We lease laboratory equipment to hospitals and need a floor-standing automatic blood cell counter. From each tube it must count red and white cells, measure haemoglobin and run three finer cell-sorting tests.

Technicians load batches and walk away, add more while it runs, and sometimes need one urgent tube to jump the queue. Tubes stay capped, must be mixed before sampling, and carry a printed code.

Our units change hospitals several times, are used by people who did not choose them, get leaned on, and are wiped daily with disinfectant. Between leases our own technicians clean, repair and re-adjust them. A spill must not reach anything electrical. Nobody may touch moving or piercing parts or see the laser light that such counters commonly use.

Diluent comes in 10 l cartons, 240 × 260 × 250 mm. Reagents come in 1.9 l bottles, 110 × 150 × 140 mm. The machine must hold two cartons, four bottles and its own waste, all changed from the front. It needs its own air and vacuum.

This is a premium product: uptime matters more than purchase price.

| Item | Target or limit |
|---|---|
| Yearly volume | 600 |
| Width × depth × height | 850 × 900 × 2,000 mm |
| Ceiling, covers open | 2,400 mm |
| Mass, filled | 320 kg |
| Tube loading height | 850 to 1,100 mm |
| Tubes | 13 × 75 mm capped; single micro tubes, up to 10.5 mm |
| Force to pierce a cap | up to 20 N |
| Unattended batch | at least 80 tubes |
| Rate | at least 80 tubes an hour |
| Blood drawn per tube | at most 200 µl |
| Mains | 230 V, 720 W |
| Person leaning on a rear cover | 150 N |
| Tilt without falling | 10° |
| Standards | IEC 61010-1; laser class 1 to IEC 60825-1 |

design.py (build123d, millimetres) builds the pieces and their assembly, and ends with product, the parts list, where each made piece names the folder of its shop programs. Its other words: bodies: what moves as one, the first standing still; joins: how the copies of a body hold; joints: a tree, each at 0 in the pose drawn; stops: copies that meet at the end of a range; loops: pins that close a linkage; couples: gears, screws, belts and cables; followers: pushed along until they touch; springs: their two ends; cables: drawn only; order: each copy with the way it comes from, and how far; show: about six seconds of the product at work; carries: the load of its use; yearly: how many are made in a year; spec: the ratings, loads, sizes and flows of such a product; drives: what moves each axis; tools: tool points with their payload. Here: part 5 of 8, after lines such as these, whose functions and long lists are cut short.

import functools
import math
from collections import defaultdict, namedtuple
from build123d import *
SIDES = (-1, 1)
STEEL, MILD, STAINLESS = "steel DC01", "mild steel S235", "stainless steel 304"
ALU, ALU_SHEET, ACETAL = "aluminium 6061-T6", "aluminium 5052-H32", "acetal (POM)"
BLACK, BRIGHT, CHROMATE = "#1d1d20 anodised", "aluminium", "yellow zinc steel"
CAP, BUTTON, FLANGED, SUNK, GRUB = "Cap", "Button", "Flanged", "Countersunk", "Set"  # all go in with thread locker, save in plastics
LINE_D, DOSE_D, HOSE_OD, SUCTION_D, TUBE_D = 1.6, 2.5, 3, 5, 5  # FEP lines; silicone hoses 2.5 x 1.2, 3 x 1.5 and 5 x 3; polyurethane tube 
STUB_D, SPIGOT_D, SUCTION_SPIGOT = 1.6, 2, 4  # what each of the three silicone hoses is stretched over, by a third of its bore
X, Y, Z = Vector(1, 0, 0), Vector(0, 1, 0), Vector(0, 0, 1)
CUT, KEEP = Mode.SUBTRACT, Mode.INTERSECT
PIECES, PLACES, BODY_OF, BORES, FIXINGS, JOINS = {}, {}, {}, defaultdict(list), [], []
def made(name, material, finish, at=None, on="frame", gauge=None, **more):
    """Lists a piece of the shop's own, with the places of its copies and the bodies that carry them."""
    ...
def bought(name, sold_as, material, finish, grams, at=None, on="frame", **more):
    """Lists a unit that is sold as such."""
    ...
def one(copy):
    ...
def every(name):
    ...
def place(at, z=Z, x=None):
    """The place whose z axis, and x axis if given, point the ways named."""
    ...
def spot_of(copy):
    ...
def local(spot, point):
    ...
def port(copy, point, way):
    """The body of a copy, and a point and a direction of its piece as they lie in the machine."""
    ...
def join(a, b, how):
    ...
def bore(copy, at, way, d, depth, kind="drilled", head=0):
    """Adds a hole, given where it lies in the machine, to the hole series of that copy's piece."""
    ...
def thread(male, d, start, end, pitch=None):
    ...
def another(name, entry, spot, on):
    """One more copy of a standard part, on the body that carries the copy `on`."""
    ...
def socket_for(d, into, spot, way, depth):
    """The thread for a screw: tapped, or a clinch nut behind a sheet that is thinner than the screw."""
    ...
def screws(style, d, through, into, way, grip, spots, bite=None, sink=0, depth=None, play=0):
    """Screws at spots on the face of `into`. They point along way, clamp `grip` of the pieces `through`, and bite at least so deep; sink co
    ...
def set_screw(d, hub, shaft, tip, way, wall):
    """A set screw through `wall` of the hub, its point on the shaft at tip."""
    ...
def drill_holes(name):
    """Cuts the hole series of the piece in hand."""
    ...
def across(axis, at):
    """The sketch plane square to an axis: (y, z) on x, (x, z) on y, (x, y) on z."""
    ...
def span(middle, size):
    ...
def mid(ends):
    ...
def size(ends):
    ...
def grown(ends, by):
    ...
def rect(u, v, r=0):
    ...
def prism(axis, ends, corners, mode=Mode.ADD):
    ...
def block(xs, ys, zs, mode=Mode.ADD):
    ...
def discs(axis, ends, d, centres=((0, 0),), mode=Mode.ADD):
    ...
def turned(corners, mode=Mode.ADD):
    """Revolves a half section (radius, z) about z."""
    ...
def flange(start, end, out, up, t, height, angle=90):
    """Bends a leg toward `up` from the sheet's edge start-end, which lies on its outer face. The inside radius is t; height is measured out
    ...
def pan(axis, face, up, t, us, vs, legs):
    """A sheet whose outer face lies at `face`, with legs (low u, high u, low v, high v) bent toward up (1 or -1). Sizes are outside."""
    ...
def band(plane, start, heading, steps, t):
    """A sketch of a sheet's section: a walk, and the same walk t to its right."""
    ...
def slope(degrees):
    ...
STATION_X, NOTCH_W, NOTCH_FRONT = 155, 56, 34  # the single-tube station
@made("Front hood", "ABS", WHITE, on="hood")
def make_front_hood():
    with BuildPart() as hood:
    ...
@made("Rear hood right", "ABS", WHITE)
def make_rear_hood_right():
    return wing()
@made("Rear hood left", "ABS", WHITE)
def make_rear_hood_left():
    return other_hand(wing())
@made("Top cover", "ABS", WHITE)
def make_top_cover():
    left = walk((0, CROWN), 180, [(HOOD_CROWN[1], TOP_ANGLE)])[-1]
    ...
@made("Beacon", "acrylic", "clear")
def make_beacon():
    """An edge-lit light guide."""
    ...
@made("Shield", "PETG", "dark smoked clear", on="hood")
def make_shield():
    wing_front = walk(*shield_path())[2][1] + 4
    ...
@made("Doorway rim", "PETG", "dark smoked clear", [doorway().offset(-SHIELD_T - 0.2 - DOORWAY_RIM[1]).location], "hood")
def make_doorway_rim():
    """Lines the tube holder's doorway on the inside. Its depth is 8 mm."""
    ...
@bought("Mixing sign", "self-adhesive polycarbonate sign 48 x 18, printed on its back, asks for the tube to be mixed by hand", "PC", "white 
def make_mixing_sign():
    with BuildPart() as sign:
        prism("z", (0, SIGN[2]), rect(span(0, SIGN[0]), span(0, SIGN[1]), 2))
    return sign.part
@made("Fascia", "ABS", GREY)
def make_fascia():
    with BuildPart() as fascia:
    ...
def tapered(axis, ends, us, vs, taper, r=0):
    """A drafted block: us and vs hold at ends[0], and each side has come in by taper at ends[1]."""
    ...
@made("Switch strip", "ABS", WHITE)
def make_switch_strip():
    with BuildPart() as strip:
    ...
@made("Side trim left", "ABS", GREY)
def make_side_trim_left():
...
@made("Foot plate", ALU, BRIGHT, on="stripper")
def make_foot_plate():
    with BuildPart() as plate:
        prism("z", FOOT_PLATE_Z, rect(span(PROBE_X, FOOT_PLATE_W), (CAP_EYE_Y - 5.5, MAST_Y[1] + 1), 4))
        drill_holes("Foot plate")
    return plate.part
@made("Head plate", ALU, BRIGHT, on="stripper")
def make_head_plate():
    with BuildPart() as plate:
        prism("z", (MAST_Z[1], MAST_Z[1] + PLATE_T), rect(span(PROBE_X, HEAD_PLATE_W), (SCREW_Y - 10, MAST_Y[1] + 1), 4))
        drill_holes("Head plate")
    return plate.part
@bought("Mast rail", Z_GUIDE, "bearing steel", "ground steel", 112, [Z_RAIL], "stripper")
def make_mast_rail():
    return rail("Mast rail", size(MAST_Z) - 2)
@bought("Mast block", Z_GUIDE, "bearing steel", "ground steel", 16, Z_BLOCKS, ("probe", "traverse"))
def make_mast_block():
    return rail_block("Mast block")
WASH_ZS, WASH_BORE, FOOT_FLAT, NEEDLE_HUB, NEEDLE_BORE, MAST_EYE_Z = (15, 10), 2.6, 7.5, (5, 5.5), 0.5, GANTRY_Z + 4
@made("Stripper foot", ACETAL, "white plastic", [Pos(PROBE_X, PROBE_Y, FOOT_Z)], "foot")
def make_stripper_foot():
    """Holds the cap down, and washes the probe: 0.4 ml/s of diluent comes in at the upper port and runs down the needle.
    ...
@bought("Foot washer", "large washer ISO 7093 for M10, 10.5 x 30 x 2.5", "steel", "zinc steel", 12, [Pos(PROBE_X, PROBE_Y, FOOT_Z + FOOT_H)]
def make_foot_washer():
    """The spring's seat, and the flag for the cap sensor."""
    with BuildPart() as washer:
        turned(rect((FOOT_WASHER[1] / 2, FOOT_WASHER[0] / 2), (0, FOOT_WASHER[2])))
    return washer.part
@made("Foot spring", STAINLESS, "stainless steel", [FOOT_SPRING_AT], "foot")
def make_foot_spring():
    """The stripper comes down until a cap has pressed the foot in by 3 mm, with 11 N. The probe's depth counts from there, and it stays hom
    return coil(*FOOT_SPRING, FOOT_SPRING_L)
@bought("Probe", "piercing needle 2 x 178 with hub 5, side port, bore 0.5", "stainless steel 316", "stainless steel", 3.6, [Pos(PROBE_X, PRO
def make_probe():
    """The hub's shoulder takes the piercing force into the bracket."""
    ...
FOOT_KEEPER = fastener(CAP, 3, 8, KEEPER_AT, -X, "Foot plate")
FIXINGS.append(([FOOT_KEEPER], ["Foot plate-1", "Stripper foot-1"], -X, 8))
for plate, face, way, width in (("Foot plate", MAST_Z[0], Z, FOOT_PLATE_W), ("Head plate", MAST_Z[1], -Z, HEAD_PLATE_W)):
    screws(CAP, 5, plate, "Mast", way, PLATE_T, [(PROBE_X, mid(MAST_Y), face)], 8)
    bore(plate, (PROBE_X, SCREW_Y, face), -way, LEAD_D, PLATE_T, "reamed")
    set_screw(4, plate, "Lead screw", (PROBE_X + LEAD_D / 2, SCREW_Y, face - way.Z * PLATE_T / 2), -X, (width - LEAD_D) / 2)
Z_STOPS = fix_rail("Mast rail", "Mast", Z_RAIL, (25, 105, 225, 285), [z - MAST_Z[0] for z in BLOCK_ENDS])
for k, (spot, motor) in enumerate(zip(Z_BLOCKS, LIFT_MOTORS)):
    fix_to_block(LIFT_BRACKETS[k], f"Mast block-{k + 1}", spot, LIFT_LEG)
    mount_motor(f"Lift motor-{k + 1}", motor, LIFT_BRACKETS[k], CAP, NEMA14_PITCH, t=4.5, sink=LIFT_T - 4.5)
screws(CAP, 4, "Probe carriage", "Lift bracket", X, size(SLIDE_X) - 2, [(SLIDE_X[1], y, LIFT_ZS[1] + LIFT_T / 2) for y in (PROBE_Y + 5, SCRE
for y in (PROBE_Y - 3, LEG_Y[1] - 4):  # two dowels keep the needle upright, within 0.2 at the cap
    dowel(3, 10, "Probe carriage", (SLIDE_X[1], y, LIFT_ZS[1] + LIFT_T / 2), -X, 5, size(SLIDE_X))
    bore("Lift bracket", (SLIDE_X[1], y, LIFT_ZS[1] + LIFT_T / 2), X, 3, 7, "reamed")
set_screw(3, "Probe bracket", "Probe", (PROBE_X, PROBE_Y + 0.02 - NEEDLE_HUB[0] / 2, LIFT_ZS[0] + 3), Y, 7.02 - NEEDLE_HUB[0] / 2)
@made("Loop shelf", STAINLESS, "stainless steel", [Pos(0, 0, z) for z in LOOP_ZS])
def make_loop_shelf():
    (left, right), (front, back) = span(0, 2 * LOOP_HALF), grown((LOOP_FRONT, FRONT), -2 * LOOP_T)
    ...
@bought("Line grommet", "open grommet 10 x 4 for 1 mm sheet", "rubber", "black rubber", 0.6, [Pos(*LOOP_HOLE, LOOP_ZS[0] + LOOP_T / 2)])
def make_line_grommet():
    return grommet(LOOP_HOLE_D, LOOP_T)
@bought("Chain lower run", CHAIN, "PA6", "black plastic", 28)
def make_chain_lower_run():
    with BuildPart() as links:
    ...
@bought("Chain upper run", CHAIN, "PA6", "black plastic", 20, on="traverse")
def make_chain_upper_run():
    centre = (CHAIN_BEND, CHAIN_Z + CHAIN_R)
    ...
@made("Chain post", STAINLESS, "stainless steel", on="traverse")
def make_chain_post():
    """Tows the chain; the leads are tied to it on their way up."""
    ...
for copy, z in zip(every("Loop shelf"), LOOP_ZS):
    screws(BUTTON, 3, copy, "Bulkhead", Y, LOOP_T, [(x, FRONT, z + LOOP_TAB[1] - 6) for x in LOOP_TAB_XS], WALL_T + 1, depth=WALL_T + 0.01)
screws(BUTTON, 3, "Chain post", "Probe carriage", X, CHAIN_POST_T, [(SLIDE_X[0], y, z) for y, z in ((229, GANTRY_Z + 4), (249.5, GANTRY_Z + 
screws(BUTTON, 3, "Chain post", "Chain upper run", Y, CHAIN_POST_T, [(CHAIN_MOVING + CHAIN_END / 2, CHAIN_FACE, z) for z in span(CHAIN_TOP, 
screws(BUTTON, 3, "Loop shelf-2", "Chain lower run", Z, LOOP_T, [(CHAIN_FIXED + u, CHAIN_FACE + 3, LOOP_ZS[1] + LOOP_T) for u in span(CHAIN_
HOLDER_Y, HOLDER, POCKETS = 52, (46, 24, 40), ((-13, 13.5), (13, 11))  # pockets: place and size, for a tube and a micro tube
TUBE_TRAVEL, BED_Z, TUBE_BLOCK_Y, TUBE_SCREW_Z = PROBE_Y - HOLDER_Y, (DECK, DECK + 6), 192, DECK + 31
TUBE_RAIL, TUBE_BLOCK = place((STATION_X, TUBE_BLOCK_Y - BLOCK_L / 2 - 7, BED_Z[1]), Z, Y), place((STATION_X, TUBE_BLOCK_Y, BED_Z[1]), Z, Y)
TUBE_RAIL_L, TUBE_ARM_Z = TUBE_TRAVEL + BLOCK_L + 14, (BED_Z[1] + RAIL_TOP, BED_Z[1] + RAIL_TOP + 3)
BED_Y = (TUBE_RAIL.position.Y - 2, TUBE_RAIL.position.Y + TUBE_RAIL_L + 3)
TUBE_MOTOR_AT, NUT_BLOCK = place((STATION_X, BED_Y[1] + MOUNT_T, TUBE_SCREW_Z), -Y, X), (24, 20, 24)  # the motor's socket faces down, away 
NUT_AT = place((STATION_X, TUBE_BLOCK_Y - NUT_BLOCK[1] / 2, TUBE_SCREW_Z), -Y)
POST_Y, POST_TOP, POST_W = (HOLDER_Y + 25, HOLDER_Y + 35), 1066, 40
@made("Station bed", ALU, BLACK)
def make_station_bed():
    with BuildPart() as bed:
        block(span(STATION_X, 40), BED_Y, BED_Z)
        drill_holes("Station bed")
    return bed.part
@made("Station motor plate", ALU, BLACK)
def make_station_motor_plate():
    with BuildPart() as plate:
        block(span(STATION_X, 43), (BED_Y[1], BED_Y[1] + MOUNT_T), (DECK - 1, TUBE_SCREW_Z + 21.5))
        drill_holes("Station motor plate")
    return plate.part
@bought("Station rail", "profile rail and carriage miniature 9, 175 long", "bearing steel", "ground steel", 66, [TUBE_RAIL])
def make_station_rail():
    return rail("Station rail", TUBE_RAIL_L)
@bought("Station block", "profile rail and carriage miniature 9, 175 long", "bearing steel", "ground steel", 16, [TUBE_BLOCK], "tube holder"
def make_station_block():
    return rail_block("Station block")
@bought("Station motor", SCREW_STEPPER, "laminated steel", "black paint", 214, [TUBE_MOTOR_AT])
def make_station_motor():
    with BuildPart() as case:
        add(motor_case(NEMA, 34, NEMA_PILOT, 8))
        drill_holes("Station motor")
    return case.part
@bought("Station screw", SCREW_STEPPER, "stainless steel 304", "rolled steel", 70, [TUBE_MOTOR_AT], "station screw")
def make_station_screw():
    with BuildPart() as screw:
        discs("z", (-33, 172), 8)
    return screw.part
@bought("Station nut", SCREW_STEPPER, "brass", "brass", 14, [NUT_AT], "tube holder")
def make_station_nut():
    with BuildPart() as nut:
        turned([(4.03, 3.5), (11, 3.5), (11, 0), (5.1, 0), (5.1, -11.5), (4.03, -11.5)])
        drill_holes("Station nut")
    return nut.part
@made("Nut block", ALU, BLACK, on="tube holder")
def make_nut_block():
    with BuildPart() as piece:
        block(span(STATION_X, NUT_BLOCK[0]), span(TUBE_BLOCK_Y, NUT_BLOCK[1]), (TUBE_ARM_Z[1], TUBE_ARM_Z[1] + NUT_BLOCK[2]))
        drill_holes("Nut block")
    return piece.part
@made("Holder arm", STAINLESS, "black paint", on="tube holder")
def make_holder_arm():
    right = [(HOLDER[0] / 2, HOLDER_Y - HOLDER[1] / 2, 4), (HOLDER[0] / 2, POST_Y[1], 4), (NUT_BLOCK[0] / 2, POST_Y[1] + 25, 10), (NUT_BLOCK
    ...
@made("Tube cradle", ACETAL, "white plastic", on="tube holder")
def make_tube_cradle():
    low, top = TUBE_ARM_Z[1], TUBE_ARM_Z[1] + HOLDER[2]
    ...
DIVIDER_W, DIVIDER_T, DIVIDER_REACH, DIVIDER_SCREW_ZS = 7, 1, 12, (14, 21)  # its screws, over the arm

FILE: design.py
@made("Cradle divider", STAINLESS, "black paint", on="tube holder")
def make_cradle_divider():
    """Runs up the cradle's front, and over its top between the two pockets."""
    (left, right), t = span(STATION_X, DIVIDER_W), DIVIDER_T
    face, top = HOLDER_Y - HOLDER[1] / 2 - t, TUBE_ARM_Z[1] + HOLDER[2]
    with BuildPart() as strip:
        block((left, right), (face, face + t), (TUBE_ARM_Z[1] + DIVIDER_SCREW_ZS[0] - 4, top))
        flange((left, face, top), (right, face, top), Z, Y, t, DIVIDER_REACH)
        drill_holes("Cradle divider")
    return strip.part


@made("Sensor post", ALU, BLACK, on="tube holder")
def make_sensor_post():
    with BuildPart() as post:
        block(span(STATION_X, POST_W), POST_Y, (TUBE_ARM_Z[1], POST_TOP))
        drill_holes("Sensor post")
    return post.part


@made("Tube guard", "acrylic", "clear", on="tube holder")
def make_tube_guard():
    t, half = 2, POST_W / 2 + 3
    steps = [14, (2 * t, -90), 2 * half - 4 * t, (2 * t, -90), 14]
    with BuildPart() as guard:
        extrude(band(across("y", POST_Y[0] - 12), (STATION_X - half, POST_TOP - t - 14), 90, steps, t), amount=size(POST_Y) + 16, dir=Y)
        drill_holes("Tube guard")
    return guard.part


for x, d in POCKETS:
    bore("Tube cradle", (STATION_X + x, HOLDER_Y, TUBE_ARM_Z[1] + HOLDER[2] - 3), -Z, d, 29, "blind")
under_deck("Station bed", [(STATION_X + s * 13, y) for s, y in zip(SIDES, (215, 300))], 5)
TUBE_STOPS = fix_rail("Station rail", "Station bed", TUBE_RAIL, (45, 105, 145), (7 - STOP_HEAD / 2, TUBE_RAIL_L - 7 + STOP_HEAD / 2))
screws(CAP, 3, "Station motor plate", "Station bed", -Y, MOUNT_T, [(x, BED_Y[1], mid(BED_Z)) for x in span(STATION_X, 26)], 6)
mount_motor("Station motor", TUBE_MOTOR_AT, "Station motor plate")
fix_to_block(["Nut block", "Holder arm"], "Station block", TUBE_BLOCK, NUT_BLOCK[2] + size(TUBE_ARM_Z), CAP)
bore("Nut block", NUT_AT.position, Y, 10.3, NUT_BLOCK[1])
screws(CAP, 3, "Station nut", "Nut block", Y, 3.5, [(STATION_X, NUT_AT.position.Y, z) for z in span(TUBE_SCREW_Z, 16)], 6)
screws(SUNK, 3, "Holder arm", "Tube cradle", Z, size(TUBE_ARM_Z), [(x, HOLDER_Y - 7.5, TUBE_ARM_Z[1]) for x in span(STATION_X, 10)], 7)
screws(BUTTON, 2.5, "Cradle divider", "Tube cradle", Y, DIVIDER_T, [(STATION_X, HOLDER_Y - HOLDER[1] / 2, TUBE_ARM_Z[1] + z) for z in DIVIDER_SCREW_ZS], 3)
bore("Tube cradle", (STATION_X, HOLDER_Y + HOLDER[1] / 2, TUBE_SCREW_Z), -Y, 9, 15.5, "blind")
bore("Sensor post", (STATION_X, POST_Y[1], TUBE_SCREW_Z), -Y, 9, size(POST_Y))
screws(SUNK, 3, "Holder arm", "Sensor post", Z, size(TUBE_ARM_Z), [(x, mid(POST_Y), TUBE_ARM_Z[1]) for x in span(STATION_X, 24)], 7)
screws(BUTTON, 3, "Tube guard", "Sensor post", -Z, 2, [(x, mid(POST_Y), POST_TOP) for x in span(STATION_X, 14)])

# ================================================================ belt drives

MOTORS = [(X_MOTOR_AT, "Motor plate", "frame", "truck x shaft"), (Y_MOTOR_AT, "Truck carriage", "carriage", "truck y shaft"),
          (MIX_MOTOR_AT, "Mixer cheek-1", "frame", "mixer shaft"), (TRAVERSE_MOTOR_AT, "Traverse plate", "traverse", "traverse shaft")]
off_face = lambda spot: spot * Pos(0, 0, MOUNT_T + 1)
PULLEYS = [(off_face(m[0]), f"Stepper shaft-{k + 1}", m[3]) for k, m in enumerate(MOTORS[:3])]

PULLEYS += [(off_face(FEED_MOTOR_AT), "Feed motor shaft", "feed shaft"), (off_face(PLACES["Cross shaft"][0]), "Cross shaft", "feed shaft")]
IDLERS = [(Vector(X_IDLER, X_MOUNT_Y[0], X_BELT_Z), -Y, "Idler plate", "truck x idler"), (Vector(EAR_X0, Y_IDLER, Y_BELT_Z), -X, "Truck carriage", "truck y idler")]
IDLERS += [(Vector(x, FEED_IDLER, FEED_Z), out, f"Input wall {wall}", f"{wall} feed idler") for (x, out), wall in zip(FEED_FACES, ("outer", "inner"))]
MIX_REACH = Vector(0, MIX_AXIS[0] - MIX_MOTOR[0], MIX_AXIS[1] - MIX_MOTOR[1])
belt_place = lambda k, toward: place(local(PULLEYS[k][0], (0, 0, BELT_PLANE - 1)), local(PULLEYS[k][0], Z) - PULLEYS[k][0].position, toward)
belt_name = lambda centres, kind="open": f"timing belt round-tooth 2 mm, 6 wide, {kind}, {2 * round(centres + PULLEY_TEETH)} long"  # an open belt is pulled tight as its ends are clamped


@bought("Stepper", STEPPER, "laminated steel", "black paint", 275, [m[0] for m in MOTORS], [m[2] for m in MOTORS])
def make_stepper():
    with BuildPart() as case:
        add(motor_case(NEMA, NEMA_L, NEMA_PILOT, SHAFT_D))
        drill_holes("Stepper")
    return case.part


@bought("Stepper shaft", STEPPER, "stainless steel", "ground steel", 9, [m[0] for m in MOTORS], [m[3] for m in MOTORS])
def make_stepper_shaft():
    return rotor(1 - NEMA_L)


@bought("Pulley", "flanged belt pulley, 2 mm pitch, 20 teeth, 14 long, bore 5", "aluminium", BRIGHT, 5, [p[0] for p in PULLEYS], [p[2] for p in PULLEYS])
def make_pulley():
    with BuildPart() as pulley:
        add(toothed(PULLEY_TEETH, 5, SHAFT_D))
        drill_holes("Pulley")
    return pulley.part


@bought("Mixer pulley", "flanged belt pulley, 2 mm pitch, 60 teeth, 14 long, bore 5", "aluminium", BRIGHT, 28, [BIG_PULLEY_AT], "mixer")
def make_mixer_pulley():
    with BuildPart() as pulley:
        add(toothed(MIX_TEETH, 5, SHAFT_D))
        drill_holes("Mixer pulley")
    return pulley.part


@bought("Idler", "toothed idler GT2, 20 teeth, ball bearing, bore 5", "aluminium", BRIGHT, 5, [place(at + out, out) for at, out, *_ in IDLERS], [i[3] for i in IDLERS])
def make_idler():
    with BuildPart() as idler:
        add(toothed(PULLEY_TEETH, 0, SHAFT_D + 0.04))
        turned(rect((SHAFT_D / 2 + 0.02, 3.8), (-0.9, 0)))
    return idler.part


@bought("Truck belt", belt_name(X_IDLER - X_MOTOR), "rubber", "black rubber", 11, [belt_place(0, X)], flexible=True)
def make_truck_belt():
    return belt(X_IDLER - X_MOTOR)


@bought("Carriage belt", belt_name(Y_MOTOR - Y_IDLER, "endless"), "rubber", "black rubber", 4, [belt_place(1, -Y)], "carriage", flexible=True)
def make_carriage_belt():
    return belt(Y_MOTOR - Y_IDLER)


@bought("Mixer belt", "timing belt round-tooth 2 mm, 6 wide, endless, 180 long", "rubber", "black rubber", 1.5, [belt_place(2, MIX_REACH.normalized())], flexible=True)
def make_mixer_belt():
    return belt(MIX_REACH.length, MIX_TEETH / math.pi - 0.254)


@bought("Feed belt", belt_name(FEED_MOTOR - FEED_IDLER), "rubber", "black rubber", 8, [belt_place(3, -Y), belt_place(4, -Y)], flexible=True)
def make_feed_belt():
    return belt(FEED_MOTOR - FEED_IDLER)


# where each clamp bears on its belt, the way it presses, the side that its screws are on, what it is screwed to, and its body
CLAMPS = [(Vector(READ_X, X_BELT_Y, X_BELT_Z + PULLEY_R), Z, Y, "Truck carriage", "carriage"), (Vector(EAR_X0 - BELT_PLANE, LANE_D, Y_BELT_Z + PULLEY_R), Z, -X, "Magnet plate", "truck")]
CLAMPS += [(beside_wall(k, BELT_PLANE, CLAMP_V, FEED_Z - PULLEY_R), -Z, out, PUSHERS[k], PUSHER_BODIES[k]) for k, (_, out) in enumerate(FEED_FACES)]


@made("Belt clamp", ALU, BRIGHT, [place(at + press * BELT_T, -press, side) for at, press, side, *_ in CLAMPS], [c[4] for c in CLAMPS])
def make_belt_clamp():
    step = BELT_T - BELT_PINCH
    with BuildPart() as clamp:
        prism("z", (0, step + CLAMP_T), rect((-BELT_W / 2, CLAMP_REACH + 3.7), span(0, CLAMP_L), 1))
        block((-BELT_W, BELT_W / 2 + 0.2), span(0, 30), (0, step), CUT)
        with BuildSketch() as grooves:
            with Locations((-1, 0)):
                with GridLocations(1, BELT_PITCH, 1, CLAMP_L // BELT_PITCH - 1):
                    SlotCenterToCenter(BELT_W + 2, TOOTH_GAP[0])
        extrude(grooves.sketch, amount=step + TOOTH_GAP[1], mode=CUT)
        drill_holes("Belt clamp")
    return clamp.part


for k, (spot, plate, *_) in enumerate(MOTORS):
    mount_motor(f"Stepper-{k + 1}", spot, plate, BUTTON if k == 3 else FLANGED)
mount_motor("Feed motor", FEED_MOTOR_AT, "Input wall outer")
for pulley, spot, shaft in [(f"Pulley-{k + 1}", *p[:2]) for k, p in enumerate(PULLEYS)] + [("Mixer pulley", BIG_PULLEY_AT, "Mixer shaft")]:
    flat = 2 if "motor" in shaft or "Stepper" in shaft else SHAFT_D / 2
    tip = local(spot, (flat, 0, BELT_W + 5.5))
    set_screw(3, pulley, shaft, tip, local(spot, (0, 0, BELT_W + 5.5)).sub(tip).normalized(), 7.5 - flat)
for x, shaft in zip(span(mid(COUPLING_X), 12), ("Cross shaft", "Feed motor shaft")):
    set_screw(3, "Coupling", shaft, (x, FEED_MOTOR, FEED_Z + SHAFT_D / 2), -Z, 4.5)
join("Pinion", "Stepper shaft-4", "press")
for k, (seat, out, plate, _) in enumerate(IDLERS):
    shoulder_screw(SHAFT_D, BELT_W + 4, plate, seat, -out, [f"Idler-{k + 1}"], *(() if plate == "Truck carriage" else ("Thin nut M4", MOUNT_T)))
for k, (at, press, side, into, _) in enumerate(CLAMPS):
    screws(BUTTON, 3, f"Belt clamp-{k + 1}", into, press, CLAMP_T + BELT_T - BELT_PINCH, [at + press * BELT_T + side * CLAMP_REACH + press.cross(side) * v for v in span(0, CLAMP_PITCH)], 5 if into in PUSHERS else None)


# ================================================================ liquids

BACK, LEVELS = BULKHEAD_Y[1], SHELF_ZS
on_front = lambda x, z: place((x, FRONT, z), -Y, X)  # a unit's y points up
on_back = lambda x, z: place((x, BACK, z), Y, -X)
BARB_L, TEE_RISE = 12, 6


def from_behind(style, d, copy, plate, t, holes, bite=None):
    """Screws through a plate into the face z = 0 of a copy that stands on it."""
    spot = spot_of(copy)
    screws(style, d, plate, copy, local(spot, Z) - spot.position, t, [local(spot, (u, v, 0)) for u, v in holes], bite)


def pillar(into, spot, length):
    """A hexagon pillar screwed into the face at spot."""
    entry = {"bought": f"brass hexagon pillar M3 x {length}, stud 6", "material": "brass", "finish": "brass", "grams": round(0.22 * length, 1), "threads": [thread(True, 3, (0, 0, 0), (0, 0, -6))]}
    copy, down = another(f"Standoff M3x{length}", entry, spot, into), spot.position - local(spot, Z)
    socket_for(3, into, spot.position, down, 7)
    FIXINGS.append(([copy], [one(into)], down, 6))
    return copy


def stand_off(piece, into, spot, holes, length, t):
    """Pillars, and the screws that hold a piece t thick on them."""
    for u, v in holes:
        screws(BUTTON, 3, piece, pillar(into, spot * Pos(u, v, 0), length), spot.position - local(spot, Z), t, [local(spot, (u, v, length))], 3, depth=5.5)


def make_standoff(name):
    with BuildPart() as post:
        with BuildSketch():
            RegularPolygon(2.75, 6, major_radius=False)
        extrude(amount=float(name.split("x")[-1]))
        turned([(0, 0), (1.5, 0), (1.5, -5.7), (1.2, -6), (0, -6)])
        drill_holes(name)
    return post.part


BARB, FERRULE = "hose barb fitting M5, for hose bore 1.5, with sealing ring, ", "flangeless compression fitting M5 for tube 1.6, with ferrule, 35 bar"
barbed = lambda foot: [(0.9, foot), (0.9, foot + 4), (1.15, foot + 4), (0.8, foot + BARB_L - 4)]
NUT_D, NOZZLE_L = 6, 30
Fitting = namedtuple("Fitting", "sold_as material grams nose bore")  # nose: its half section above the hexagon
FITTINGS = {"Barb": Fitting(BARB + "straight", "PP", 0.5, barbed(4), 1.2),
            "Tee barb": Fitting(BARB + "with side branch", "PP", 0.6, [(2.5, 4), (2.5, 4 + TEE_RISE), *barbed(4 + TEE_RISE)], 1.2),
            "Sweep choke": Fitting(BARB + "with sapphire orifice 0.1", "PP", 0.5, barbed(4), 0.1),
            "Wash choke": Fitting(BARB + "with sapphire orifice 0.3", "PP", 0.5, barbed(4), 0.3),
            "Port plug": Fitting("blind plug M5 with sealing ring", "PP", 0.4, [(2.5, 4)], 0),
            "Ferrule nut": Fitting(FERRULE, "PEEK", 0.6, [(NUT_D / 2, 4), (NUT_D / 2, 10)], 0.8),
            "Nozzle nut": Fitting(FERRULE + f", with steel tube 1 x {NOZZLE_L}", "PEEK", 0.8, [(NUT_D / 2, 4), (NUT_D / 2, 10)], 0.5),
            "Push-in fitting": Fitting("push-in fitting M5 for tube 5, with EPDM seals, 10 bar", "PP", 2, [(PUSH_IN / 2 - 0.5, 4), (PUSH_IN / 2 - 0.5, 18)], 2.5),
            "Relief valve": Fitting("liquid relief valve M5, opens at 2 bar, with barb for hose bore 1.5", "PEEK", 3, [(5, 4), (5, 20), *barbed(20)], 1.2),
            "Pressure sensor": Fitting("liquid pressure sensor M5, flush diaphragm, 0 to 4 bar, NPN output set to 1 bar, 24 V 10 mA", "PEEK", 9, [(6, 4), (6, 26)], 0)}


def barb(copy, point, way, passage, kind="Barb", branch=None):
    """A fitting in a port of that copy, given in the piece's own coordinates; its passage is drilled so deep. Gives the hose's end; for a tee, both."""
    (_, at, out), fitting = port(copy, point, way), FITTINGS[kind]
    entry = {"bought": fitting.sold_as, "material": fitting.material, "finish": "white plastic", "grams": fitting.grams, "threads": [thread(True, 5, (0, 0, 0), (0, 0, -3.5))]}
    name = another(kind, entry, place(at, out, branch), copy)
    bore(copy, at, -out, 5, 5, "tapped", head=-1)
    bore(copy, at, -out, 4.2, passage, "blind")
    FIXINGS.append(([name], [one(copy)], -out, NOZZLE_L + 2 if kind == "Nozzle nut" else 4))
    end = port(name, (0, 0, fitting.nose[-1][1]), Z)
    return [end, port(name, (BARB_L - 2, 0, 7), X)] if branch else end


def make_barb(name):
    *_, nose, bore_d = FITTINGS[name]
    with BuildPart() as fitting:
        with BuildSketch():
            RegularPolygon(3.5, 6, major_radius=False)
        extrude(amount=4)
        turned([(0, -3.5), (2.2, -3.5), (2.5, -3.2), (2.5, 3), *nose, (0, nose[-1][1])])
        if name == "Tee barb":
            discs("x", (0, BARB_L - 2), SPIGOT_D, [(0, 7)])
            discs("x", (0, BARB_L - 2), 1, [(0, 7)], CUT)
        if name == "Nozzle nut":
            discs("z", (-NOZZLE_L, 0), 1)
        if bore_d:
            discs("z", (-NOZZLE_L, nose[-1][1]), bore_d, mode=CUT)
    return fitting.part


WASH_PORTS = [barb("Stripper foot", (s * FOOT_FLAT, 0, z), X * s, FOOT_FLAT) for s, z in zip(SIDES, WASH_ZS)]

# ---------------------------------------------------------------- sampling module, behind the shield

SAMPLER_X, SAMPLER_Z, SAMPLER_OFF, UPRIGHT_XS, UPRIGHT_W, UPRIGHT_TOP = (-130, 192), (1157, 1176), 40, (-121, 99), 18, 1272
MULLION_X, MULLION_W, TIE_HOLE_XS = -52, 10, (88, 118, 128)


@made("Sampler frame", STEEL, CHROMATE)
def make_sampler_frame():
    face = FRONT - SAMPLER_OFF - PANEL
    with BuildPart() as frame:
        pan("y", face, 1, PANEL, SAMPLER_X, SAMPLER_Z, (0, 0, 20, 0))
        for xs in (*[span(x, UPRIGHT_W) for x in UPRIGHT_XS], span(MULLION_X, MULLION_W)):
            prism("y", (face, face + PANEL), rect(xs, (SAMPLER_Z[1] - 6, UPRIGHT_TOP), 2))
        discs("y", (face, face + PANEL), 3.5, [(x, SAMPLER_Z[1] - 8) for x in TIE_HOLE_XS], CUT)
        drill_holes("Sampler frame")
    return frame.part


stand_off("Sampler frame", "Bulkhead", on_front(0, 0), [(x, z) for x in UPRIGHT_XS for z in (SAMPLER_Z[1] - 8, UPRIGHT_TOP - 10)], SAMPLER_OFF, PANEL)
TROUGH_AT, TROUGH, TROUGH_WALL, TROUGH_BACK = on_front(38, 1132), (136, 18, 52), 3, 9


@made("Drip trough", "acrylic", "clear", [TROUGH_AT])
def make_drip_trough():
    """Cut from the solid, so that it is tight. It reaches out under all of the sampling valve, and drains to the drip tray."""
    w, high, deep = TROUGH
    with BuildPart() as trough:
        block(span(0, w), span(0, high), (0, deep))
        prism("y", (4 - high / 2, high / 2), rect(span(0, w - 2 * TROUGH_WALL), (TROUGH_BACK, deep - TROUGH_WALL), 4.2), CUT)
        drill_holes("Drip trough")
    return trough.part


from_behind(BUTTON, 3, "Drip trough", "Bulkhead", WALL_T, [(u, 0) for u in span(0, 100)], 5)
TROUGH_END = barb("Drip trough", (-56, -TROUGH[1] / 2, 30), -Y, 5)
DRIP_TRAY, DRIP_TRAY_H, DRIP_TRAY_Z, DAM = (span(0, 350), (334, 560)), 30, BASE + SHELF_T, (6, 12)


@functools.cache
def drip_tray_form(inset=0):
    floor, top = DRIP_TRAY_Z + inset, DRIP_TRAY_Z + DRIP_TRAY_H + 20
    by = lambda z: -inset - (DRIP_TRAY_Z + DRIP_TRAY_H - z) * slope(3)
    with BuildPart() as form:
        add(tapered("z", (top, floor), *[grown(ends, by(top)) for ends in DRIP_TRAY], by(top) - by(floor), 20 + by(top)))
        fillet(form.edges().group_by(Axis.Z)[0], 8 - inset)
    return form.part


@made("Drip tray", "ABS", "black plastic")
def make_drip_tray():
    """It lies under every pump, valve and bath behind the bulkhead, and holds 2 l"""
    with BuildPart() as tray:
        add(drip_tray_form())
        split(bisect_by=Plane.XY.offset(DRIP_TRAY_Z + DRIP_TRAY_H), keep=Keep.BOTTOM)
        add(drip_tray_form(LINER_T), mode=CUT)
    return tray.part


@bought("Leak sensor", "self-adhesive leak sensor 30 x 20, two electrodes, NPN, 24 V 10 mA, with hose holder", "ABS", "white plastic", 8, [Pos(-20, 420, DRIP_TRAY_Z + LINER_T)])
def make_leak_sensor():
    with BuildPart() as sensor:
        prism("z", (0, 12), rect(span(0, 30), span(0, 20), 3))
        discs("z", (12, 20), SPIGOT_D, [(-8, 0)])
        discs("z", (0, 20), 1.2, [(-8, 0)], CUT)
        block(span(-8, 4), span(0, 20), (0, 1.5), CUT)
    return sensor.part


@made("Shelf dam", "ABS", "black plastic", [Pos(0, SHELF_MID, z) for z in SHELF_ZS])
def make_shelf_dam():
    """Bedded in sealant, it parts the wet front of a shelf from the boards and cable ways behind"""
    with BuildPart() as dam:
        block(span(0, 2 * (INSIDE - 2 * SHELF_T)), span(0, DAM[0]), (0, DAM[1]))
    return dam.part


join("Drip tray", "Shelf-1", "rests")
join("Leak sensor", "Drip tray", "glue")
for k in (1, 2):
    join(f"Shelf dam-{k}", f"Shelf-{k + 1}", "glue")
SHEAR_VALVE, SHEAR_AT, PAD_D, PAD_ZS, PAD_TURN = "ceramic shear valve, three pads, twelve ports, five portions, with spring-return rotary actuator 24 V 10 W, 0.3 N m", on_front(-3, 1226), 38, (20, 28, 36, 44), 30
SHEAR_REACH, SHEAR_PAIR = PAD_D / 2 + 5, 6
# The blood's way in and out; then for each portion, the port where its dose comes in and the one where both leave.
SHEAR_SPOTS = [(way * SHEAR_REACH + Y * v, way) for v in span(0, 2 * SHEAR_PAIR) for way in (-X, X)] + [(way * SHEAR_REACH, way) for way in (-Y, Y)]
SHEAR_PORTS = [[(SHEAR_SPOTS[k][0] + Z * z, SHEAR_SPOTS[k][1]) for k, z in zip(pair, (mid(PAD_ZS[2:]), mid(PAD_ZS[:2])))] for pair in ((0, 1), (1, 0), (4, 4), (2, 2), (3, 3), (5, 5))]


@bought("Sampling valve", SHEAR_VALVE, "alumina", "#b9b4b0 plastic", 420, [SHEAR_AT])
def make_sampling_valve():
    with BuildPart() as valve:
        prism("z", (0, PAD_ZS[0]), rect(span(0, 64), span(0, 72), 4))
        turned([(0, PAD_ZS[0]), (PAD_D / 2, PAD_ZS[0]), (PAD_D / 2, PAD_ZS[1]), (4, PAD_ZS[1]), (4, PAD_ZS[2]), (PAD_D / 2, PAD_ZS[2]), (PAD_D / 2, PAD_ZS[3]), (10, PAD_ZS[3]), (10, 54, 2), (0, 54)])
        for z in (mid(PAD_ZS[:2]), mid(PAD_ZS[2:])):
            discs("x", span(0, 2 * SHEAR_REACH), STUB_D, [(v, z) for v in span(0, 2 * SHEAR_PAIR)])
            discs("y", span(0, 2 * SHEAR_REACH), STUB_D, [(0, z)])
        drill_holes("Sampling valve")
    return valve.part


@bought("Sampling pad", SHEAR_VALVE, "alumina", "white ceramic", 34, [SHEAR_AT], "sampling pad")
def make_sampling_pad():
    with BuildPart() as pad:
        turned(rect((4.03, PAD_D / 2), grown(PAD_ZS[1:3], -0.02)))
        discs("z", PAD_ZS[1:3], 1, corners_of(18), CUT)
    return pad.part


from_behind(BUTTON, 4, "Sampling valve", "Bulkhead", WALL_T, [(u, 0) for u in span(0, 48)])
EYE_BLOCK, EYE_TUBE_Z, CUVETTE_D = (44, 66, 35), 20, 5
EYE_PLACES = [on_front(-82, 1223), on_front(62, 1223), on_back(120, 1350)]


@made("Photometer block", "ABS", "#c9ab98 plastic", EYE_PLACES)
def make_photometer_block():
    with BuildPart() as piece:
        block(span(0, EYE_BLOCK[0]), span(0, EYE_BLOCK[1]), (0, EYE_BLOCK[2]))
        drill_holes("Photometer block")
    return piece.part


CUVETTE_PLACES, CUVETTES = [spot * place((0, 0, EYE_TUBE_Z), Y) for spot in EYE_PLACES], ("Sight tube-1", "Sight tube-2", "Cuvette-1")


def cuvette(bore_d, ends):
    with BuildPart() as tube:
        discs("z", span(0, EYE_BLOCK[1] + 2), CUVETTE_D - 0.04)
        discs("z", span(0, EYE_BLOCK[1] + 14), ends)
        discs("z", span(0, EYE_BLOCK[1] + 14), bore_d, mode=CUT)
    return tube.part


@bought("Sight tube", "glass capillary 5 x 80, bore 0.6, with hose ends", "glass", "clear", 3, CUVETTE_PLACES[:2])
def make_sight_tube():
    return cuvette(0.6, STUB_D)


@bought("Cuvette", "flow-through glass cuvette 5 x 80, bore 1.4, with hose ends", "glass", "clear", 3, CUVETTE_PLACES[2:])
def make_cuvette():
    return cuvette(1.4, SPIGOT_D + 0.2)


@bought("Light gate", "fork photometer head 525 nm, LED and photodiode, 5 V 10 mA, 16 x 24", "PC", "black plastic", 6, [spot * Pos(0, 0, EYE_BLOCK[2]) for spot in EYE_PLACES])
def make_light_gate():
    tube = EYE_TUBE_Z - EYE_BLOCK[2]
    with BuildPart() as gate:
        turned([(0, 2), (9.5, 2), (9.5, 0), (7.97, 0), (7.97, tube - 7), (0, tube - 7)])
        block(span(0, CUVETTE_D + 0.4), span(0, 20), (tube - 8, tube + CUVETTE_D / 2 + 0.2), CUT)
    return gate.part


for k, spot in enumerate(EYE_PLACES):
    from_behind(BUTTON, 4, f"Photometer block-{k + 1}", "Bulkhead", WALL_T, [(u, 0) for u in span(0, 30)], 8)
    join(CUVETTES[k], f"Photometer block-{k + 1}", "glue")
    join(f"Light gate-{k + 1}", f"Photometer block-{k + 1}", "glue")
bore("Photometer block", *port("Photometer block", (0, 0, EYE_BLOCK[2]), -Z)[1:], 16, 23, "blind")
bore("Photometer block", *port("Photometer block", (0, EYE_BLOCK[1] / 2, EYE_TUBE_Z), -Y)[1:], CUVETTE_D + 0.1, EYE_BLOCK[1])
CUVETTE_ENDS = [[port(copy, Z * s * (EYE_BLOCK[1] / 2 + 7), Z * s) for s in (1, -1)] for copy in CUVETTES]  # upper, lower
BLOOD_STUBS, *PORTIONS = [[port("Sampling valve", *spot) for spot in pair] for pair in SHEAR_PORTS]
UNION_L, UNION_GRIP = 16, 5
UNIONS = [("Sight tube-1", CUVETTE_ENDS[0][0]), ("Sight tube-1", CUVETTE_ENDS[0][1]), *[("Sampling valve-1", stub) for stub in BLOOD_STUBS], ("Sight tube-2", CUVETTE_ENDS[1][1])]


def union(d):
    """It joins the blood line to a stub of diameter d; a ferrule grips each."""
    with BuildPart() as body:
        turned([(d / 2, 0), (NUT_D / 2, 0), (NUT_D / 2, UNION_L), (LINE_D / 2, UNION_L), (LINE_D / 2, UNION_L - UNION_GRIP), (NEEDLE_BORE / 2, UNION_L - UNION_GRIP), (NEEDLE_BORE / 2, UNION_GRIP), (d / 2, UNION_GRIP)])
        for z in (UNION_GRIP, UNION_L - UNION_GRIP - 1):
            turned(rect((NUT_D / 2 - 0.6, NUT_D), (z, z + 1)), CUT)
    return body.part


@bought("Tube union", "compression union for two tubes 1.6, bore 0.5, with PTFE ferrules, no dead volume", "PEEK", "#b9a487 plastic", 0.6, [place(at - way * UNION_GRIP, way) for _, (_, at, way) in UNIONS])
def make_tube_union():
    return union(STUB_D)


@bought("Probe union", "reducing compression union for tubes 2 and 1.6, bore 0.5, with PTFE ferrules, no dead volume", "PEEK", "#b9a487 plastic", 0.6, [Pos(PROBE_X, PROBE_Y, NEEDLE_Z[1] - UNION_GRIP)], "probe")
def make_probe_union():
    return union(NEEDLE_D)


for copy, stub in zip(every("Tube union") + every("Probe union"), [stub for stub, _ in UNIONS] + ["Probe"]):
    join(copy, stub, "crimp")  # its nut swages the ferrule all round the stub
READER = (80, 66, 40)


@bought("Code reader", "camera code reader, 1D and 2D, RS-485, 12 V 3 W", "PC", "#1d2446 plastic", 240, [on_front(151, 1223)])
def make_code_reader():
    """It looks down at the single-tube station."""
    with BuildPart() as reader:
        prism("x", span(0, READER[0]), [(-READER[1] / 2, 0), (READER[1] / 2, 0), (READER[1] / 2, READER[2], 3), (14 - READER[1] / 2, READER[2]), (-READER[1] / 2, READER[2] - 14)])
        drill_holes("Code reader")
    return reader.part


from_behind(BUTTON, 4, "Code reader", "Bulkhead", WALL_T, [(u, 0) for u in span(0, 50)])

# ---------------------------------------------------------------- pumps, chambers, baths and valves

PUMP_YS, PUMP_PORT, PUMP_EARS, PUMP_PLATE = (-50, -10, 35, 62), 12, (-56, 68), 3
PUMP_ROW = [on_back(-168 + 46 * k, 1015) for k in range(6)]  # each hangs by two screws from its own side of the bulkhead, reached through the service windows
PUMP_HEADS = {"Metering pump": ([21], STUB_D), "Sample pump": ([21], NUT_D), "Sheath pump": ([21], NUT_D), "Dilution pump": ([14, 28], STUB_D)}  # where each pair of ports lies, and the outlet's size
SYRINGE = "lead screw piston pump, ceramic piston, {} a stroke, pulse-free, with inlet check valve, outlet valve opening at 1.5 bar, compression outlet 1.6, stepper 42, 1 A, and home sensor"


def piston_pump(name):
    heads, outlet = PUMP_HEADS[name]
    with BuildPart() as pump:
        block(span(0, 42), PUMP_YS[:2], (0, 42))
        chamfer(pump.edges().filter_by(Axis.Y), 4)
        block(span(0, 42), PUMP_YS[1:3], (0, 42))
        discs("y", PUMP_YS[2:], 36, [(0, 21)])
        for x, d in zip(span(0, 20), (SPIGOT_D, outlet)):
            discs("y", (PUMP_YS[3], PUMP_YS[3] + PUMP_PORT), d, [(x, z) for z in heads])
        block(span(0, 14), (PUMP_YS[0] + 1, PUMP_YS[0] + 7), (42, 46))
        if name != "Metering pump":
            prism("z", (0, PUMP_PLATE), rect(span(0, 20), grown(PUMP_EARS, 5), 3))
        drill_holes(name)
    return pump.part


@bought("Metering pump", "valveless ceramic piston metering pump, reversible, 100 ul a turn, with stepper 42, 1 A, and index sensor", "aluminium", "#b9a487 anodised", 620, [on_front(-165, 1150)])
def make_metering_pump():
    """It aspirates."""
    return piston_pump("Metering pump")


@bought("Sample pump", SYRINGE.format("250 ul"), "aluminium", "#b9a487 anodised", 620, PUMP_ROW[:3])
def make_sample_pump():
    """It holds only diluent. In one steady stroke it pushes a loop's 100 ul into the flow cell, and rinses loop and line with the rest."""
    return piston_pump("Sample pump")


@bought("Sheath pump", SYRINGE.format("1 ml"), "aluminium", "#b9a487 anodised", 620, PUMP_ROW[3:5])
def make_sheath_pump():
    """At the channel's 13.5 ul/s a stroke lasts 74 s, longer than the 45 s allowed per tube; it refills between samples."""
    return piston_pump("Sheath pump")


@bought("Dilution pump", "duplex valveless ceramic piston metering pump, 2 x 500 ul a turn, 0.5 %, with stepper 42, 1.5 A, and index sensor", "aluminium", "#b9a487 anodised", 700, PUMP_ROW[5:])
def make_dilution_pump():
    """One head for each bath: twelve turns push its portion of blood out of the sampling valve with 6 ml."""
    return piston_pump("Dilution pump")


from_behind(BUTTON, 4, "Metering pump", "Bulkhead", WALL_T, [(0, v) for v in (-3, 20)])
ROW_PUMPS = every("Sample pump") + every("Sheath pump") + every("Dilution pump")
for copy, spot in zip(ROW_PUMPS, PUMP_ROW):
    screws(CAP, 3, copy, "Bulkhead", -Y, PUMP_PLATE, [local(spot, (0, v, 0)) for v in PUMP_EARS], WALL_T, depth=WALL_T + 0.01)
(ASPIRATOR_ENDS,), SAMPLE_ENDS, SHEATH_ENDS, DILUTION_ENDS = ([[port(copy, (x, PUMP_YS[3] + PUMP_PORT, z), Y) for x in span(0, 20)] for copy in every(name) for z in zs] for name, (zs, _) in PUMP_HEADS.items())  # inlet, outlet
DOSER, DOSER_H = (28, 28, 14), 60


@bought("Dosing pump", "solenoid dosing pump with check valves, 250 ul a stroke, 1 %, 24 V 5 W", "PPS", "black plastic", 95, [Pos(x, y, LEVELS[0]) for y in (482, 524) for x in span(0, 104)])
def make_dosing_pump():
    """One for each reagent: three for the chambers, and one that lyses the second bath."""
    with BuildPart() as pump:
        prism("z", (0, DOSER[2]), rect(span(0, DOSER[0]), span(0, DOSER[1]), 3))
        discs("z", (0, DOSER_H), 25)
        for x, d in zip(span(0, 14), (SPIGOT_D, STUB_D)):
            discs("z", (DOSER_H, DOSER_H + 10), d, [(x, 0)])
        drill_holes("Dosing pump")
    return pump.part


for copy in every("Dosing pump"):
    from_behind(BUTTON, 3, copy, "Shelf-2", SHELF_T, [(u, 0) for u in span(0, 18)], 6)
DOSER_ENDS = [[port(copy, (x, 0, DOSER_H + 10), Z) for x in span(0, 14)] for copy in every("Dosing pump")]
WARMER_AT, WARMER, CHAMBER_XS, CHAMBER_D, CHAMBER_Z, HEATER = on_front(0, 1605), (150, 30, 40), (-36, 0, 36), 20, 26, (6, 30)
CHAMBER_BORE, CHAMBER_DRAIN = (16, 40), 1.5
CHAMBER_SIDE = [(0, -44), (6, -44), (6, -36), (CHAMBER_D / 2 - 0.02, -27), (CHAMBER_D / 2 - 0.02, 0), (12.5, 0), (12.5, 16), (0, 16)]


@made("Chamber block", ALU, BRIGHT, [WARMER_AT])
def make_chamber_block():
    with BuildPart() as piece:
        block(span(0, WARMER[0]), span(0, WARMER[1]), (0, WARMER[2]))
        drill_holes("Chamber block")
    return piece.part


@made("Mixing chamber", "acrylic", "clear", [WARMER_AT * place((x, WARMER[1] / 2, CHAMBER_Z), Y) for x in CHAMBER_XS])
def make_mixing_chamber():
    with BuildPart() as chamber:
        turned(CHAMBER_SIDE)
        drill_holes("Mixing chamber")
    return chamber.part


@bought("Cartridge heater", "cartridge heater 6 x 30, 24 V 50 W, with thermistor and thermal fuse", "stainless steel", "stainless steel", 6, [WARMER_AT * place((WARMER[0] / 2, 0, 8), -X)])
def make_cartridge_heater():
    with BuildPart() as heater:
        discs("z", (0, HEATER[1]), HEATER[0] - 0.04)
    return heater.part


from_behind(BUTTON, 4, "Chamber block", "Bulkhead", WALL_T, [(u, 0) for u in span(0, 72)])
for d, deep in (CHAMBER_BORE, (CHAMBER_DRAIN, 60)):
    bore("Mixing chamber", *port("Mixing chamber", (0, 0, CHAMBER_SIDE[-1][1]), -Z)[1:], d, deep, "blind")
for copy, x in zip(every("Mixing chamber"), CHAMBER_XS):
    bore("Chamber block", *port(copy, (0, 0, 0), -Z)[1:], CHAMBER_D, WARMER[1], "reamed")
    join(copy, "Chamber block", "rests")
bore("Chamber block", *port("Cartridge heater", (0, 0, 0), Z)[1:], HEATER[0], HEATER[1] + 1, "blind")
set_screw(3, "Chamber block", "Cartridge heater", local(WARMER_AT, (WARMER[0] / 2 - 8, HEATER[0] / 2 - 0.02, 8)), -Z, WARMER[1] / 2 - 2.98)
STOPPER_TOP = 10


def stopper(d, inlets, vents=(), drip=6):
    """Its inlets (x, y, spigot) lie off the middle, so that a dose swirls round the wall and mixes; their tubes reach `drip` down."""
    with BuildPart() as plug:
        turned([(0, -6), (d / 2 - 0.5, -6), (d / 2 + 0.1, -5), (d / 2 + 0.1, 0), (d / 2 + 3, 0), (d / 2 + 3, 3), (0, 3)])
        for x, y, spigot in inlets:
            discs("z", (-drip, STOPPER_TOP), spigot, [(x, y)])
        discs("z", (-drip, STOPPER_TOP), 1.2, [at[:2] for at in (*inlets, *vents)], CUT)
    return plug.part


DOSE_INLET, RINSE_INLET, VENT, DRIP_INLETS = (4, 0, STUB_D), (-4, 0, SPIGOT_D), (0, 4), [(x, 0, SPIGOT_D) for x in span(0, 12)]
inlet_of = lambda plug, inlet: port(plug, (*inlet[:2], STOPPER_TOP), Z)


@bought("Chamber stopper", "vented stopper 16 with two hose inlets", "silicone", "white rubber", 3, [spot * Pos(0, 0, CHAMBER_SIDE[-1][1]) for spot in PLACES["Mixing chamber"]])
def make_chamber_stopper():
    return stopper(CHAMBER_BORE[0], (DOSE_INLET, RINSE_INLET), [VENT])


CHAMBER_ENDS = [[inlet_of(plug, DOSE_INLET), inlet_of(plug, RINSE_INLET), barb(copy, (0, 0, CHAMBER_SIDE[0][1]), -Z, 7, "Ferrule nut")] for plug, copy in zip(every("Chamber stopper"), every("Mixing chamber"))]
# 2 ml cover the apertures. The 6 ml dose stands 20 mm over them, and a count draws it down by 5 at most.
BATH, BATH_BORE, BATH_PLACES = (40, 80, 40), (16, 60), [on_back(x, 1340) for x in (-48, 32)]
APERTURE_Y, APERTURE_NOSE, APERTURE_BODY = BATH[1] / 2 - BATH_BORE[1] + 7, 11.5, (18, 12)


@made("Counting bath", "acrylic", "clear", BATH_PLACES)
def make_counting_bath():
    with BuildPart() as bath:
        block(span(0, BATH[0]), span(0, BATH[1]), (0, BATH[2]))
        drill_holes("Counting bath")
    return bath.part


@bought("Aperture head", "head M10 with three sapphire apertures, platinum electrodes, sweep and vacuum ports M5 and sealing ring", "PEEK", "#b9a487 plastic", 9, [spot * Pos(0, APERTURE_Y, BATH[2]) for spot in BATH_PLACES],
        threads=[thread(True, 10, (0, 0, 0), (0, 0, -APERTURE_NOSE))])
def make_aperture_head():
    wide, high = APERTURE_BODY
    with BuildPart() as head:
        turned([(0, -APERTURE_NOSE), (4.4, -APERTURE_NOSE), (5, 0.6 - APERTURE_NOSE), (5, 0), (3, 0), (3, 18), (0, 18)])
        prism("z", (0, high), rect(span(0, wide), span(0, wide), 3))
        discs("z", (-APERTURE_NOSE, high / 2), 1, [(x, 0) for x in (-2.5, 0, 2.5)], CUT)
        drill_holes("Aperture head")
    return head.part


@bought("Bath stopper", "vented stopper 16 with hose inlet", "silicone", "white rubber", 3, [spot * place((0, BATH[1] / 2, BATH[2] / 2), Y) for spot in BATH_PLACES])
def make_bath_stopper():
    return stopper(BATH_BORE[0], [DOSE_INLET], [VENT])


ISOLATOR, ISOLATOR_BORE, ISOLATOR_PORT_ZS, ISOLATOR_AT = (40, 80), (24, 56), (12, 66), Pos(0, 505, LEVELS[0])


@made("Isolator chamber", "acrylic", "clear", [ISOLATOR_AT])
def make_isolator_chamber():
    """What the apertures and their sweep let through, 2.6 ml a count, falls into it in drops: that parts the two heads' electrodes, and only air goes on to the regulator. It holds 15 ml, and is drained after each count."""
    with BuildPart() as chamber:
        block(span(0, ISOLATOR[0]), span(0, ISOLATOR[0]), (0, ISOLATOR[1]))
        drill_holes("Isolator chamber")
    return chamber.part


@bought("Isolator stopper", "stopper 24 with two PTFE drip tubes", "silicone", "white rubber", 6, [ISOLATOR_AT * Pos(0, 0, ISOLATOR[1])])
def make_isolator_stopper():
    return stopper(ISOLATOR_BORE[0], DRIP_INLETS, drip=22)


REGULATOR = (36, 44, 30)


@bought("Count regulator", "precision vacuum regulator for air, set to 20 kPa, with bleed and vacuum switch 24 V 10 mA", "aluminium", "black plastic", 110, [on_back(-135, 1336)])
def make_count_regulator():
    """The apertures count for a fixed time under this vacuum, whatever the drains draw. Its switch voids a count if it sags."""
    w, high, deep = REGULATOR
    with BuildPart() as regulator:
        prism("z", (0, deep), rect(span(0, w), span(0, high), 3))
        discs("z", (deep, deep + 22), 24)
        discs("y", span(0, high + 20), SPIGOT_D, [(8, 20)])
        drill_holes("Count regulator")
    return regulator.part


from_behind(BUTTON, 4, "Count regulator", "Bulkhead", WALL_T, [(u, 0) for u in span(0, 24)])
REGULATOR_ENDS = [port("Count regulator", (8, side * (REGULATOR[1] / 2 + 10), 20), Y * side) for side in (1, -1)]
for plug, vessel in zip(every("Chamber stopper") + every("Bath stopper") + every("Isolator stopper"), every("Mixing chamber") + every("Counting bath") + every("Isolator chamber")):
    join(plug, vessel, "press")
bore("Counting bath", *port("Counting bath", (0, BATH[1] / 2, BATH[2] / 2), -Y)[1:], *BATH_BORE, "blind")
bore("Counting bath", *port("Aperture head", (0, 0, 0), -Z)[1:], 10, 17, "tapped", head=-1)
for k, copy in enumerate(every("Counting bath")):
    from_behind(BUTTON, 3, copy, "Bulkhead", WALL_T, [(u, -24) for u in span(0, 28)], 6)
    FIXINGS.append(([f"Aperture head-{k + 1}"], [copy], -Y, APERTURE_NOSE))
BATH_ENDS = [[inlet_of(plug, DOSE_INLET), barb(copy, (0, 24, BATH[2]), Z, 14, *inlet), barb(copy, (0, -BATH[1] / 2, BATH[2] / 2), -Y, 20)]
             for plug, copy, inlet in zip(every("Bath stopper"), every("Counting bath"), ((), ("Tee barb", X)))]  # the dilution, the rinse (and lysing reagent), the drain
HEAD_ENDS = [[barb(head, (side * APERTURE_BODY[0] / 2, 0, APERTURE_BODY[1] / 2), X * side, APERTURE_BODY[0] / 2 + 0.5, kind) for side, kind in zip(SIDES, ("Sweep choke", "Barb"))] for head in every("Aperture head")]  # sweep, vacuum
for d, deep in (ISOLATOR_BORE, (5, ISOLATOR[1] - ISOLATOR_PORT_ZS[0] + 2)):  # the chamber, and its sump
    bore("Isolator chamber", *port("Isolator stopper", (0, 0, 0), -Z)[1:], d, deep, "blind")
from_behind(BUTTON, 4, "Isolator chamber", "Shelf-2", SHELF_T, [(u, 0) for u in span(0, 28)], 8)
ISOLATOR_ENDS = [barb("Isolator chamber", (0, -ISOLATOR[0] / 2, z), -Y, deep) for z, deep in zip(ISOLATOR_PORT_ZS, (ISOLATOR[0] / 2, 10))]  # drain, vacuum
MANIFOLD, VALVE_XS, VALVE, VALVE_PORT, VALVE_SCREW = (116, 40, 20), (-44, -22, 0, 22, 44), (16, 32, 44), 5, 13
MANIFOLD_PLACES = [Pos(x, 432, LEVELS[0]) for x in (-95, 95)] + [Pos(0, 527, LEVELS[1])]  # diluent under pressure; vacuum for the baths; vacuum for chambers and flow cell
BANK = len(VALVE_XS)


@made("Manifold", "acrylic", "clear", MANIFOLD_PLACES)
def make_manifold():
    with BuildPart() as manifold:
        block(span(0, MANIFOLD[0]), span(0, MANIFOLD[1]), (0, MANIFOLD[2]))
        drill_holes("Manifold")
    return manifold.part


@bought("Solenoid valve", "2/2 rocker solenoid valve 16 mm, flange seal FKM, 3 bar, 24 V 2.5 W, normally shut", "PPS", "black plastic", 48, [spot * Pos(x, 0, MANIFOLD[2]) for spot in MANIFOLD_PLACES for x in VALVE_XS])
def make_solenoid_valve():
    with BuildPart() as valve:
        prism("z", (0, 6), rect(span(0, VALVE[0]), span(0, VALVE[1]), 1))
        prism("z", (6, VALVE[2]), rect(span(0, VALVE[0]), span(0, 19), 2))
        discs("z", (0, 3), 1.6, [(0, y) for y in span(0, 2 * VALVE_PORT)], CUT)
        drill_holes("Solenoid valve")
    return valve.part


for k, copy in enumerate(every("Solenoid valve")):
    manifold = f"Manifold-{k // BANK + 1}"
    screws(CAP, 2.5, copy, manifold, -Z, 6, [port(copy, (s * 5, s * VALVE_SCREW, 0), Z)[1] for s in SIDES], 5)
    for side in SIDES:
        bore(manifold, *port(copy, (0, side * VALVE_PORT, 0), -Z)[1:], 1.6, MANIFOLD[2] / 2, "blind")
for copy, shelf in zip(every("Manifold"), (2, 2, 3)):
    from_behind(BUTTON, 4, copy, f"Shelf-{shelf}", SHELF_T, [(s * (MANIFOLD[0] / 2 - 6), -s * 14) for s in SIDES], 8)

GALLERY_ENDS = [[barb(copy, (s * MANIFOLD[0] / 2, VALVE_PORT, MANIFOLD[2] / 2), X * s, MANIFOLD[0] / 2 + 0.5, *kind) for s, kind in zip(SIDES, kinds)]
                for copy, kinds in zip(every("Manifold"), (((), ("Tee barb", Z)), (("Push-in fitting",), ()), ((), ())))]
VALVE_FITTINGS = {1: ("Wash choke",), 4: ("Tee barb", Z), **dict.fromkeys(range(11, 16), ("Ferrule nut",))}
VALVE_ENDS = {k + 1: barb(f"Manifold-{k // BANK + 1}", (VALVE_XS[k % BANK], -MANIFOLD[1] / 2, MANIFOLD[2] / 2), -Y, MANIFOLD[1] / 2 - VALVE_PORT + 1, *VALVE_FITTINGS.get(k + 1, ())) for k in range(3 * BANK)}
SPLITTER, SPLITTER_AT, SPLITTER_XS = (96, 20, 20), on_back(20, 1151), [12 * k for k in range(3, -4, -1)]


@made("Splitter", "acrylic", "clear", [SPLITTER_AT])
def make_splitter():
    """Shares the diluent among the aspiration pump, the sample and sheath pumps and both heads of the dilution pump."""
    with BuildPart() as bar:
        block(span(0, SPLITTER[0]), span(0, SPLITTER[1]), (0, SPLITTER[2]))
        drill_holes("Splitter")
    return bar.part


from_behind(BUTTON, 3, "Splitter", "Bulkhead", WALL_T, [(u, 0) for u in span(0, 60)], 6)
SPLITTER_ENDS = [barb("Splitter", (s * SPLITTER[0] / 2, 0, 13), X * s, SPLITTER[0] / 2 + 0.5) for s in SIDES] + [barb("Splitter", (x, -SPLITTER[1] / 2, 13), -Y, SPLITTER[1] / 2) for x in SPLITTER_XS]
PORT_BLOCK, PORT_BLOCK_XS = (60, 20, 20), (-18, 0, 18)


@made("Port block", "acrylic", "clear", [on_front(-120, 1595), on_back(-100, 1520)])
def make_port_block():
    """One shares the rinse among the chambers. The other lies in the sheath line: its sensor stops the pumps at 1 bar if a clot blocks the channel, and its relief valve opens at 2."""
    with BuildPart() as bar:
        block(span(0, PORT_BLOCK[0]), span(0, PORT_BLOCK[1]), (0, PORT_BLOCK[2]))
        drill_holes("Port block")
    return bar.part


def block_ports(copy, ends, tops):
    from_behind(BUTTON, 3, copy, "Bulkhead", WALL_T, [(u, 0) for u in span(0, 18)], 6)
    return ([barb(copy, (s * PORT_BLOCK[0] / 2, 0, 13), X * s, PORT_BLOCK[0] / 2 + 0.5, kind) for s, kind in zip(SIDES, ends)],
            [barb(copy, (x, PORT_BLOCK[1] / 2, 13), Y, PORT_BLOCK[1] / 2, kind) for x, kind in zip(PORT_BLOCK_XS, tops)])


(RINSE_END, _), RINSE_ENDS = block_ports("Port block-1", ("Barb", "Port plug"), ["Barb"] * 3)
GUARD_ENDS, (FLUSH_END, RELIEF_END, PRESSURE_END) = block_ports("Port block-2", ["Ferrule nut"] * 2, ("Ferrule nut", "Relief valve", "Pressure sensor"))
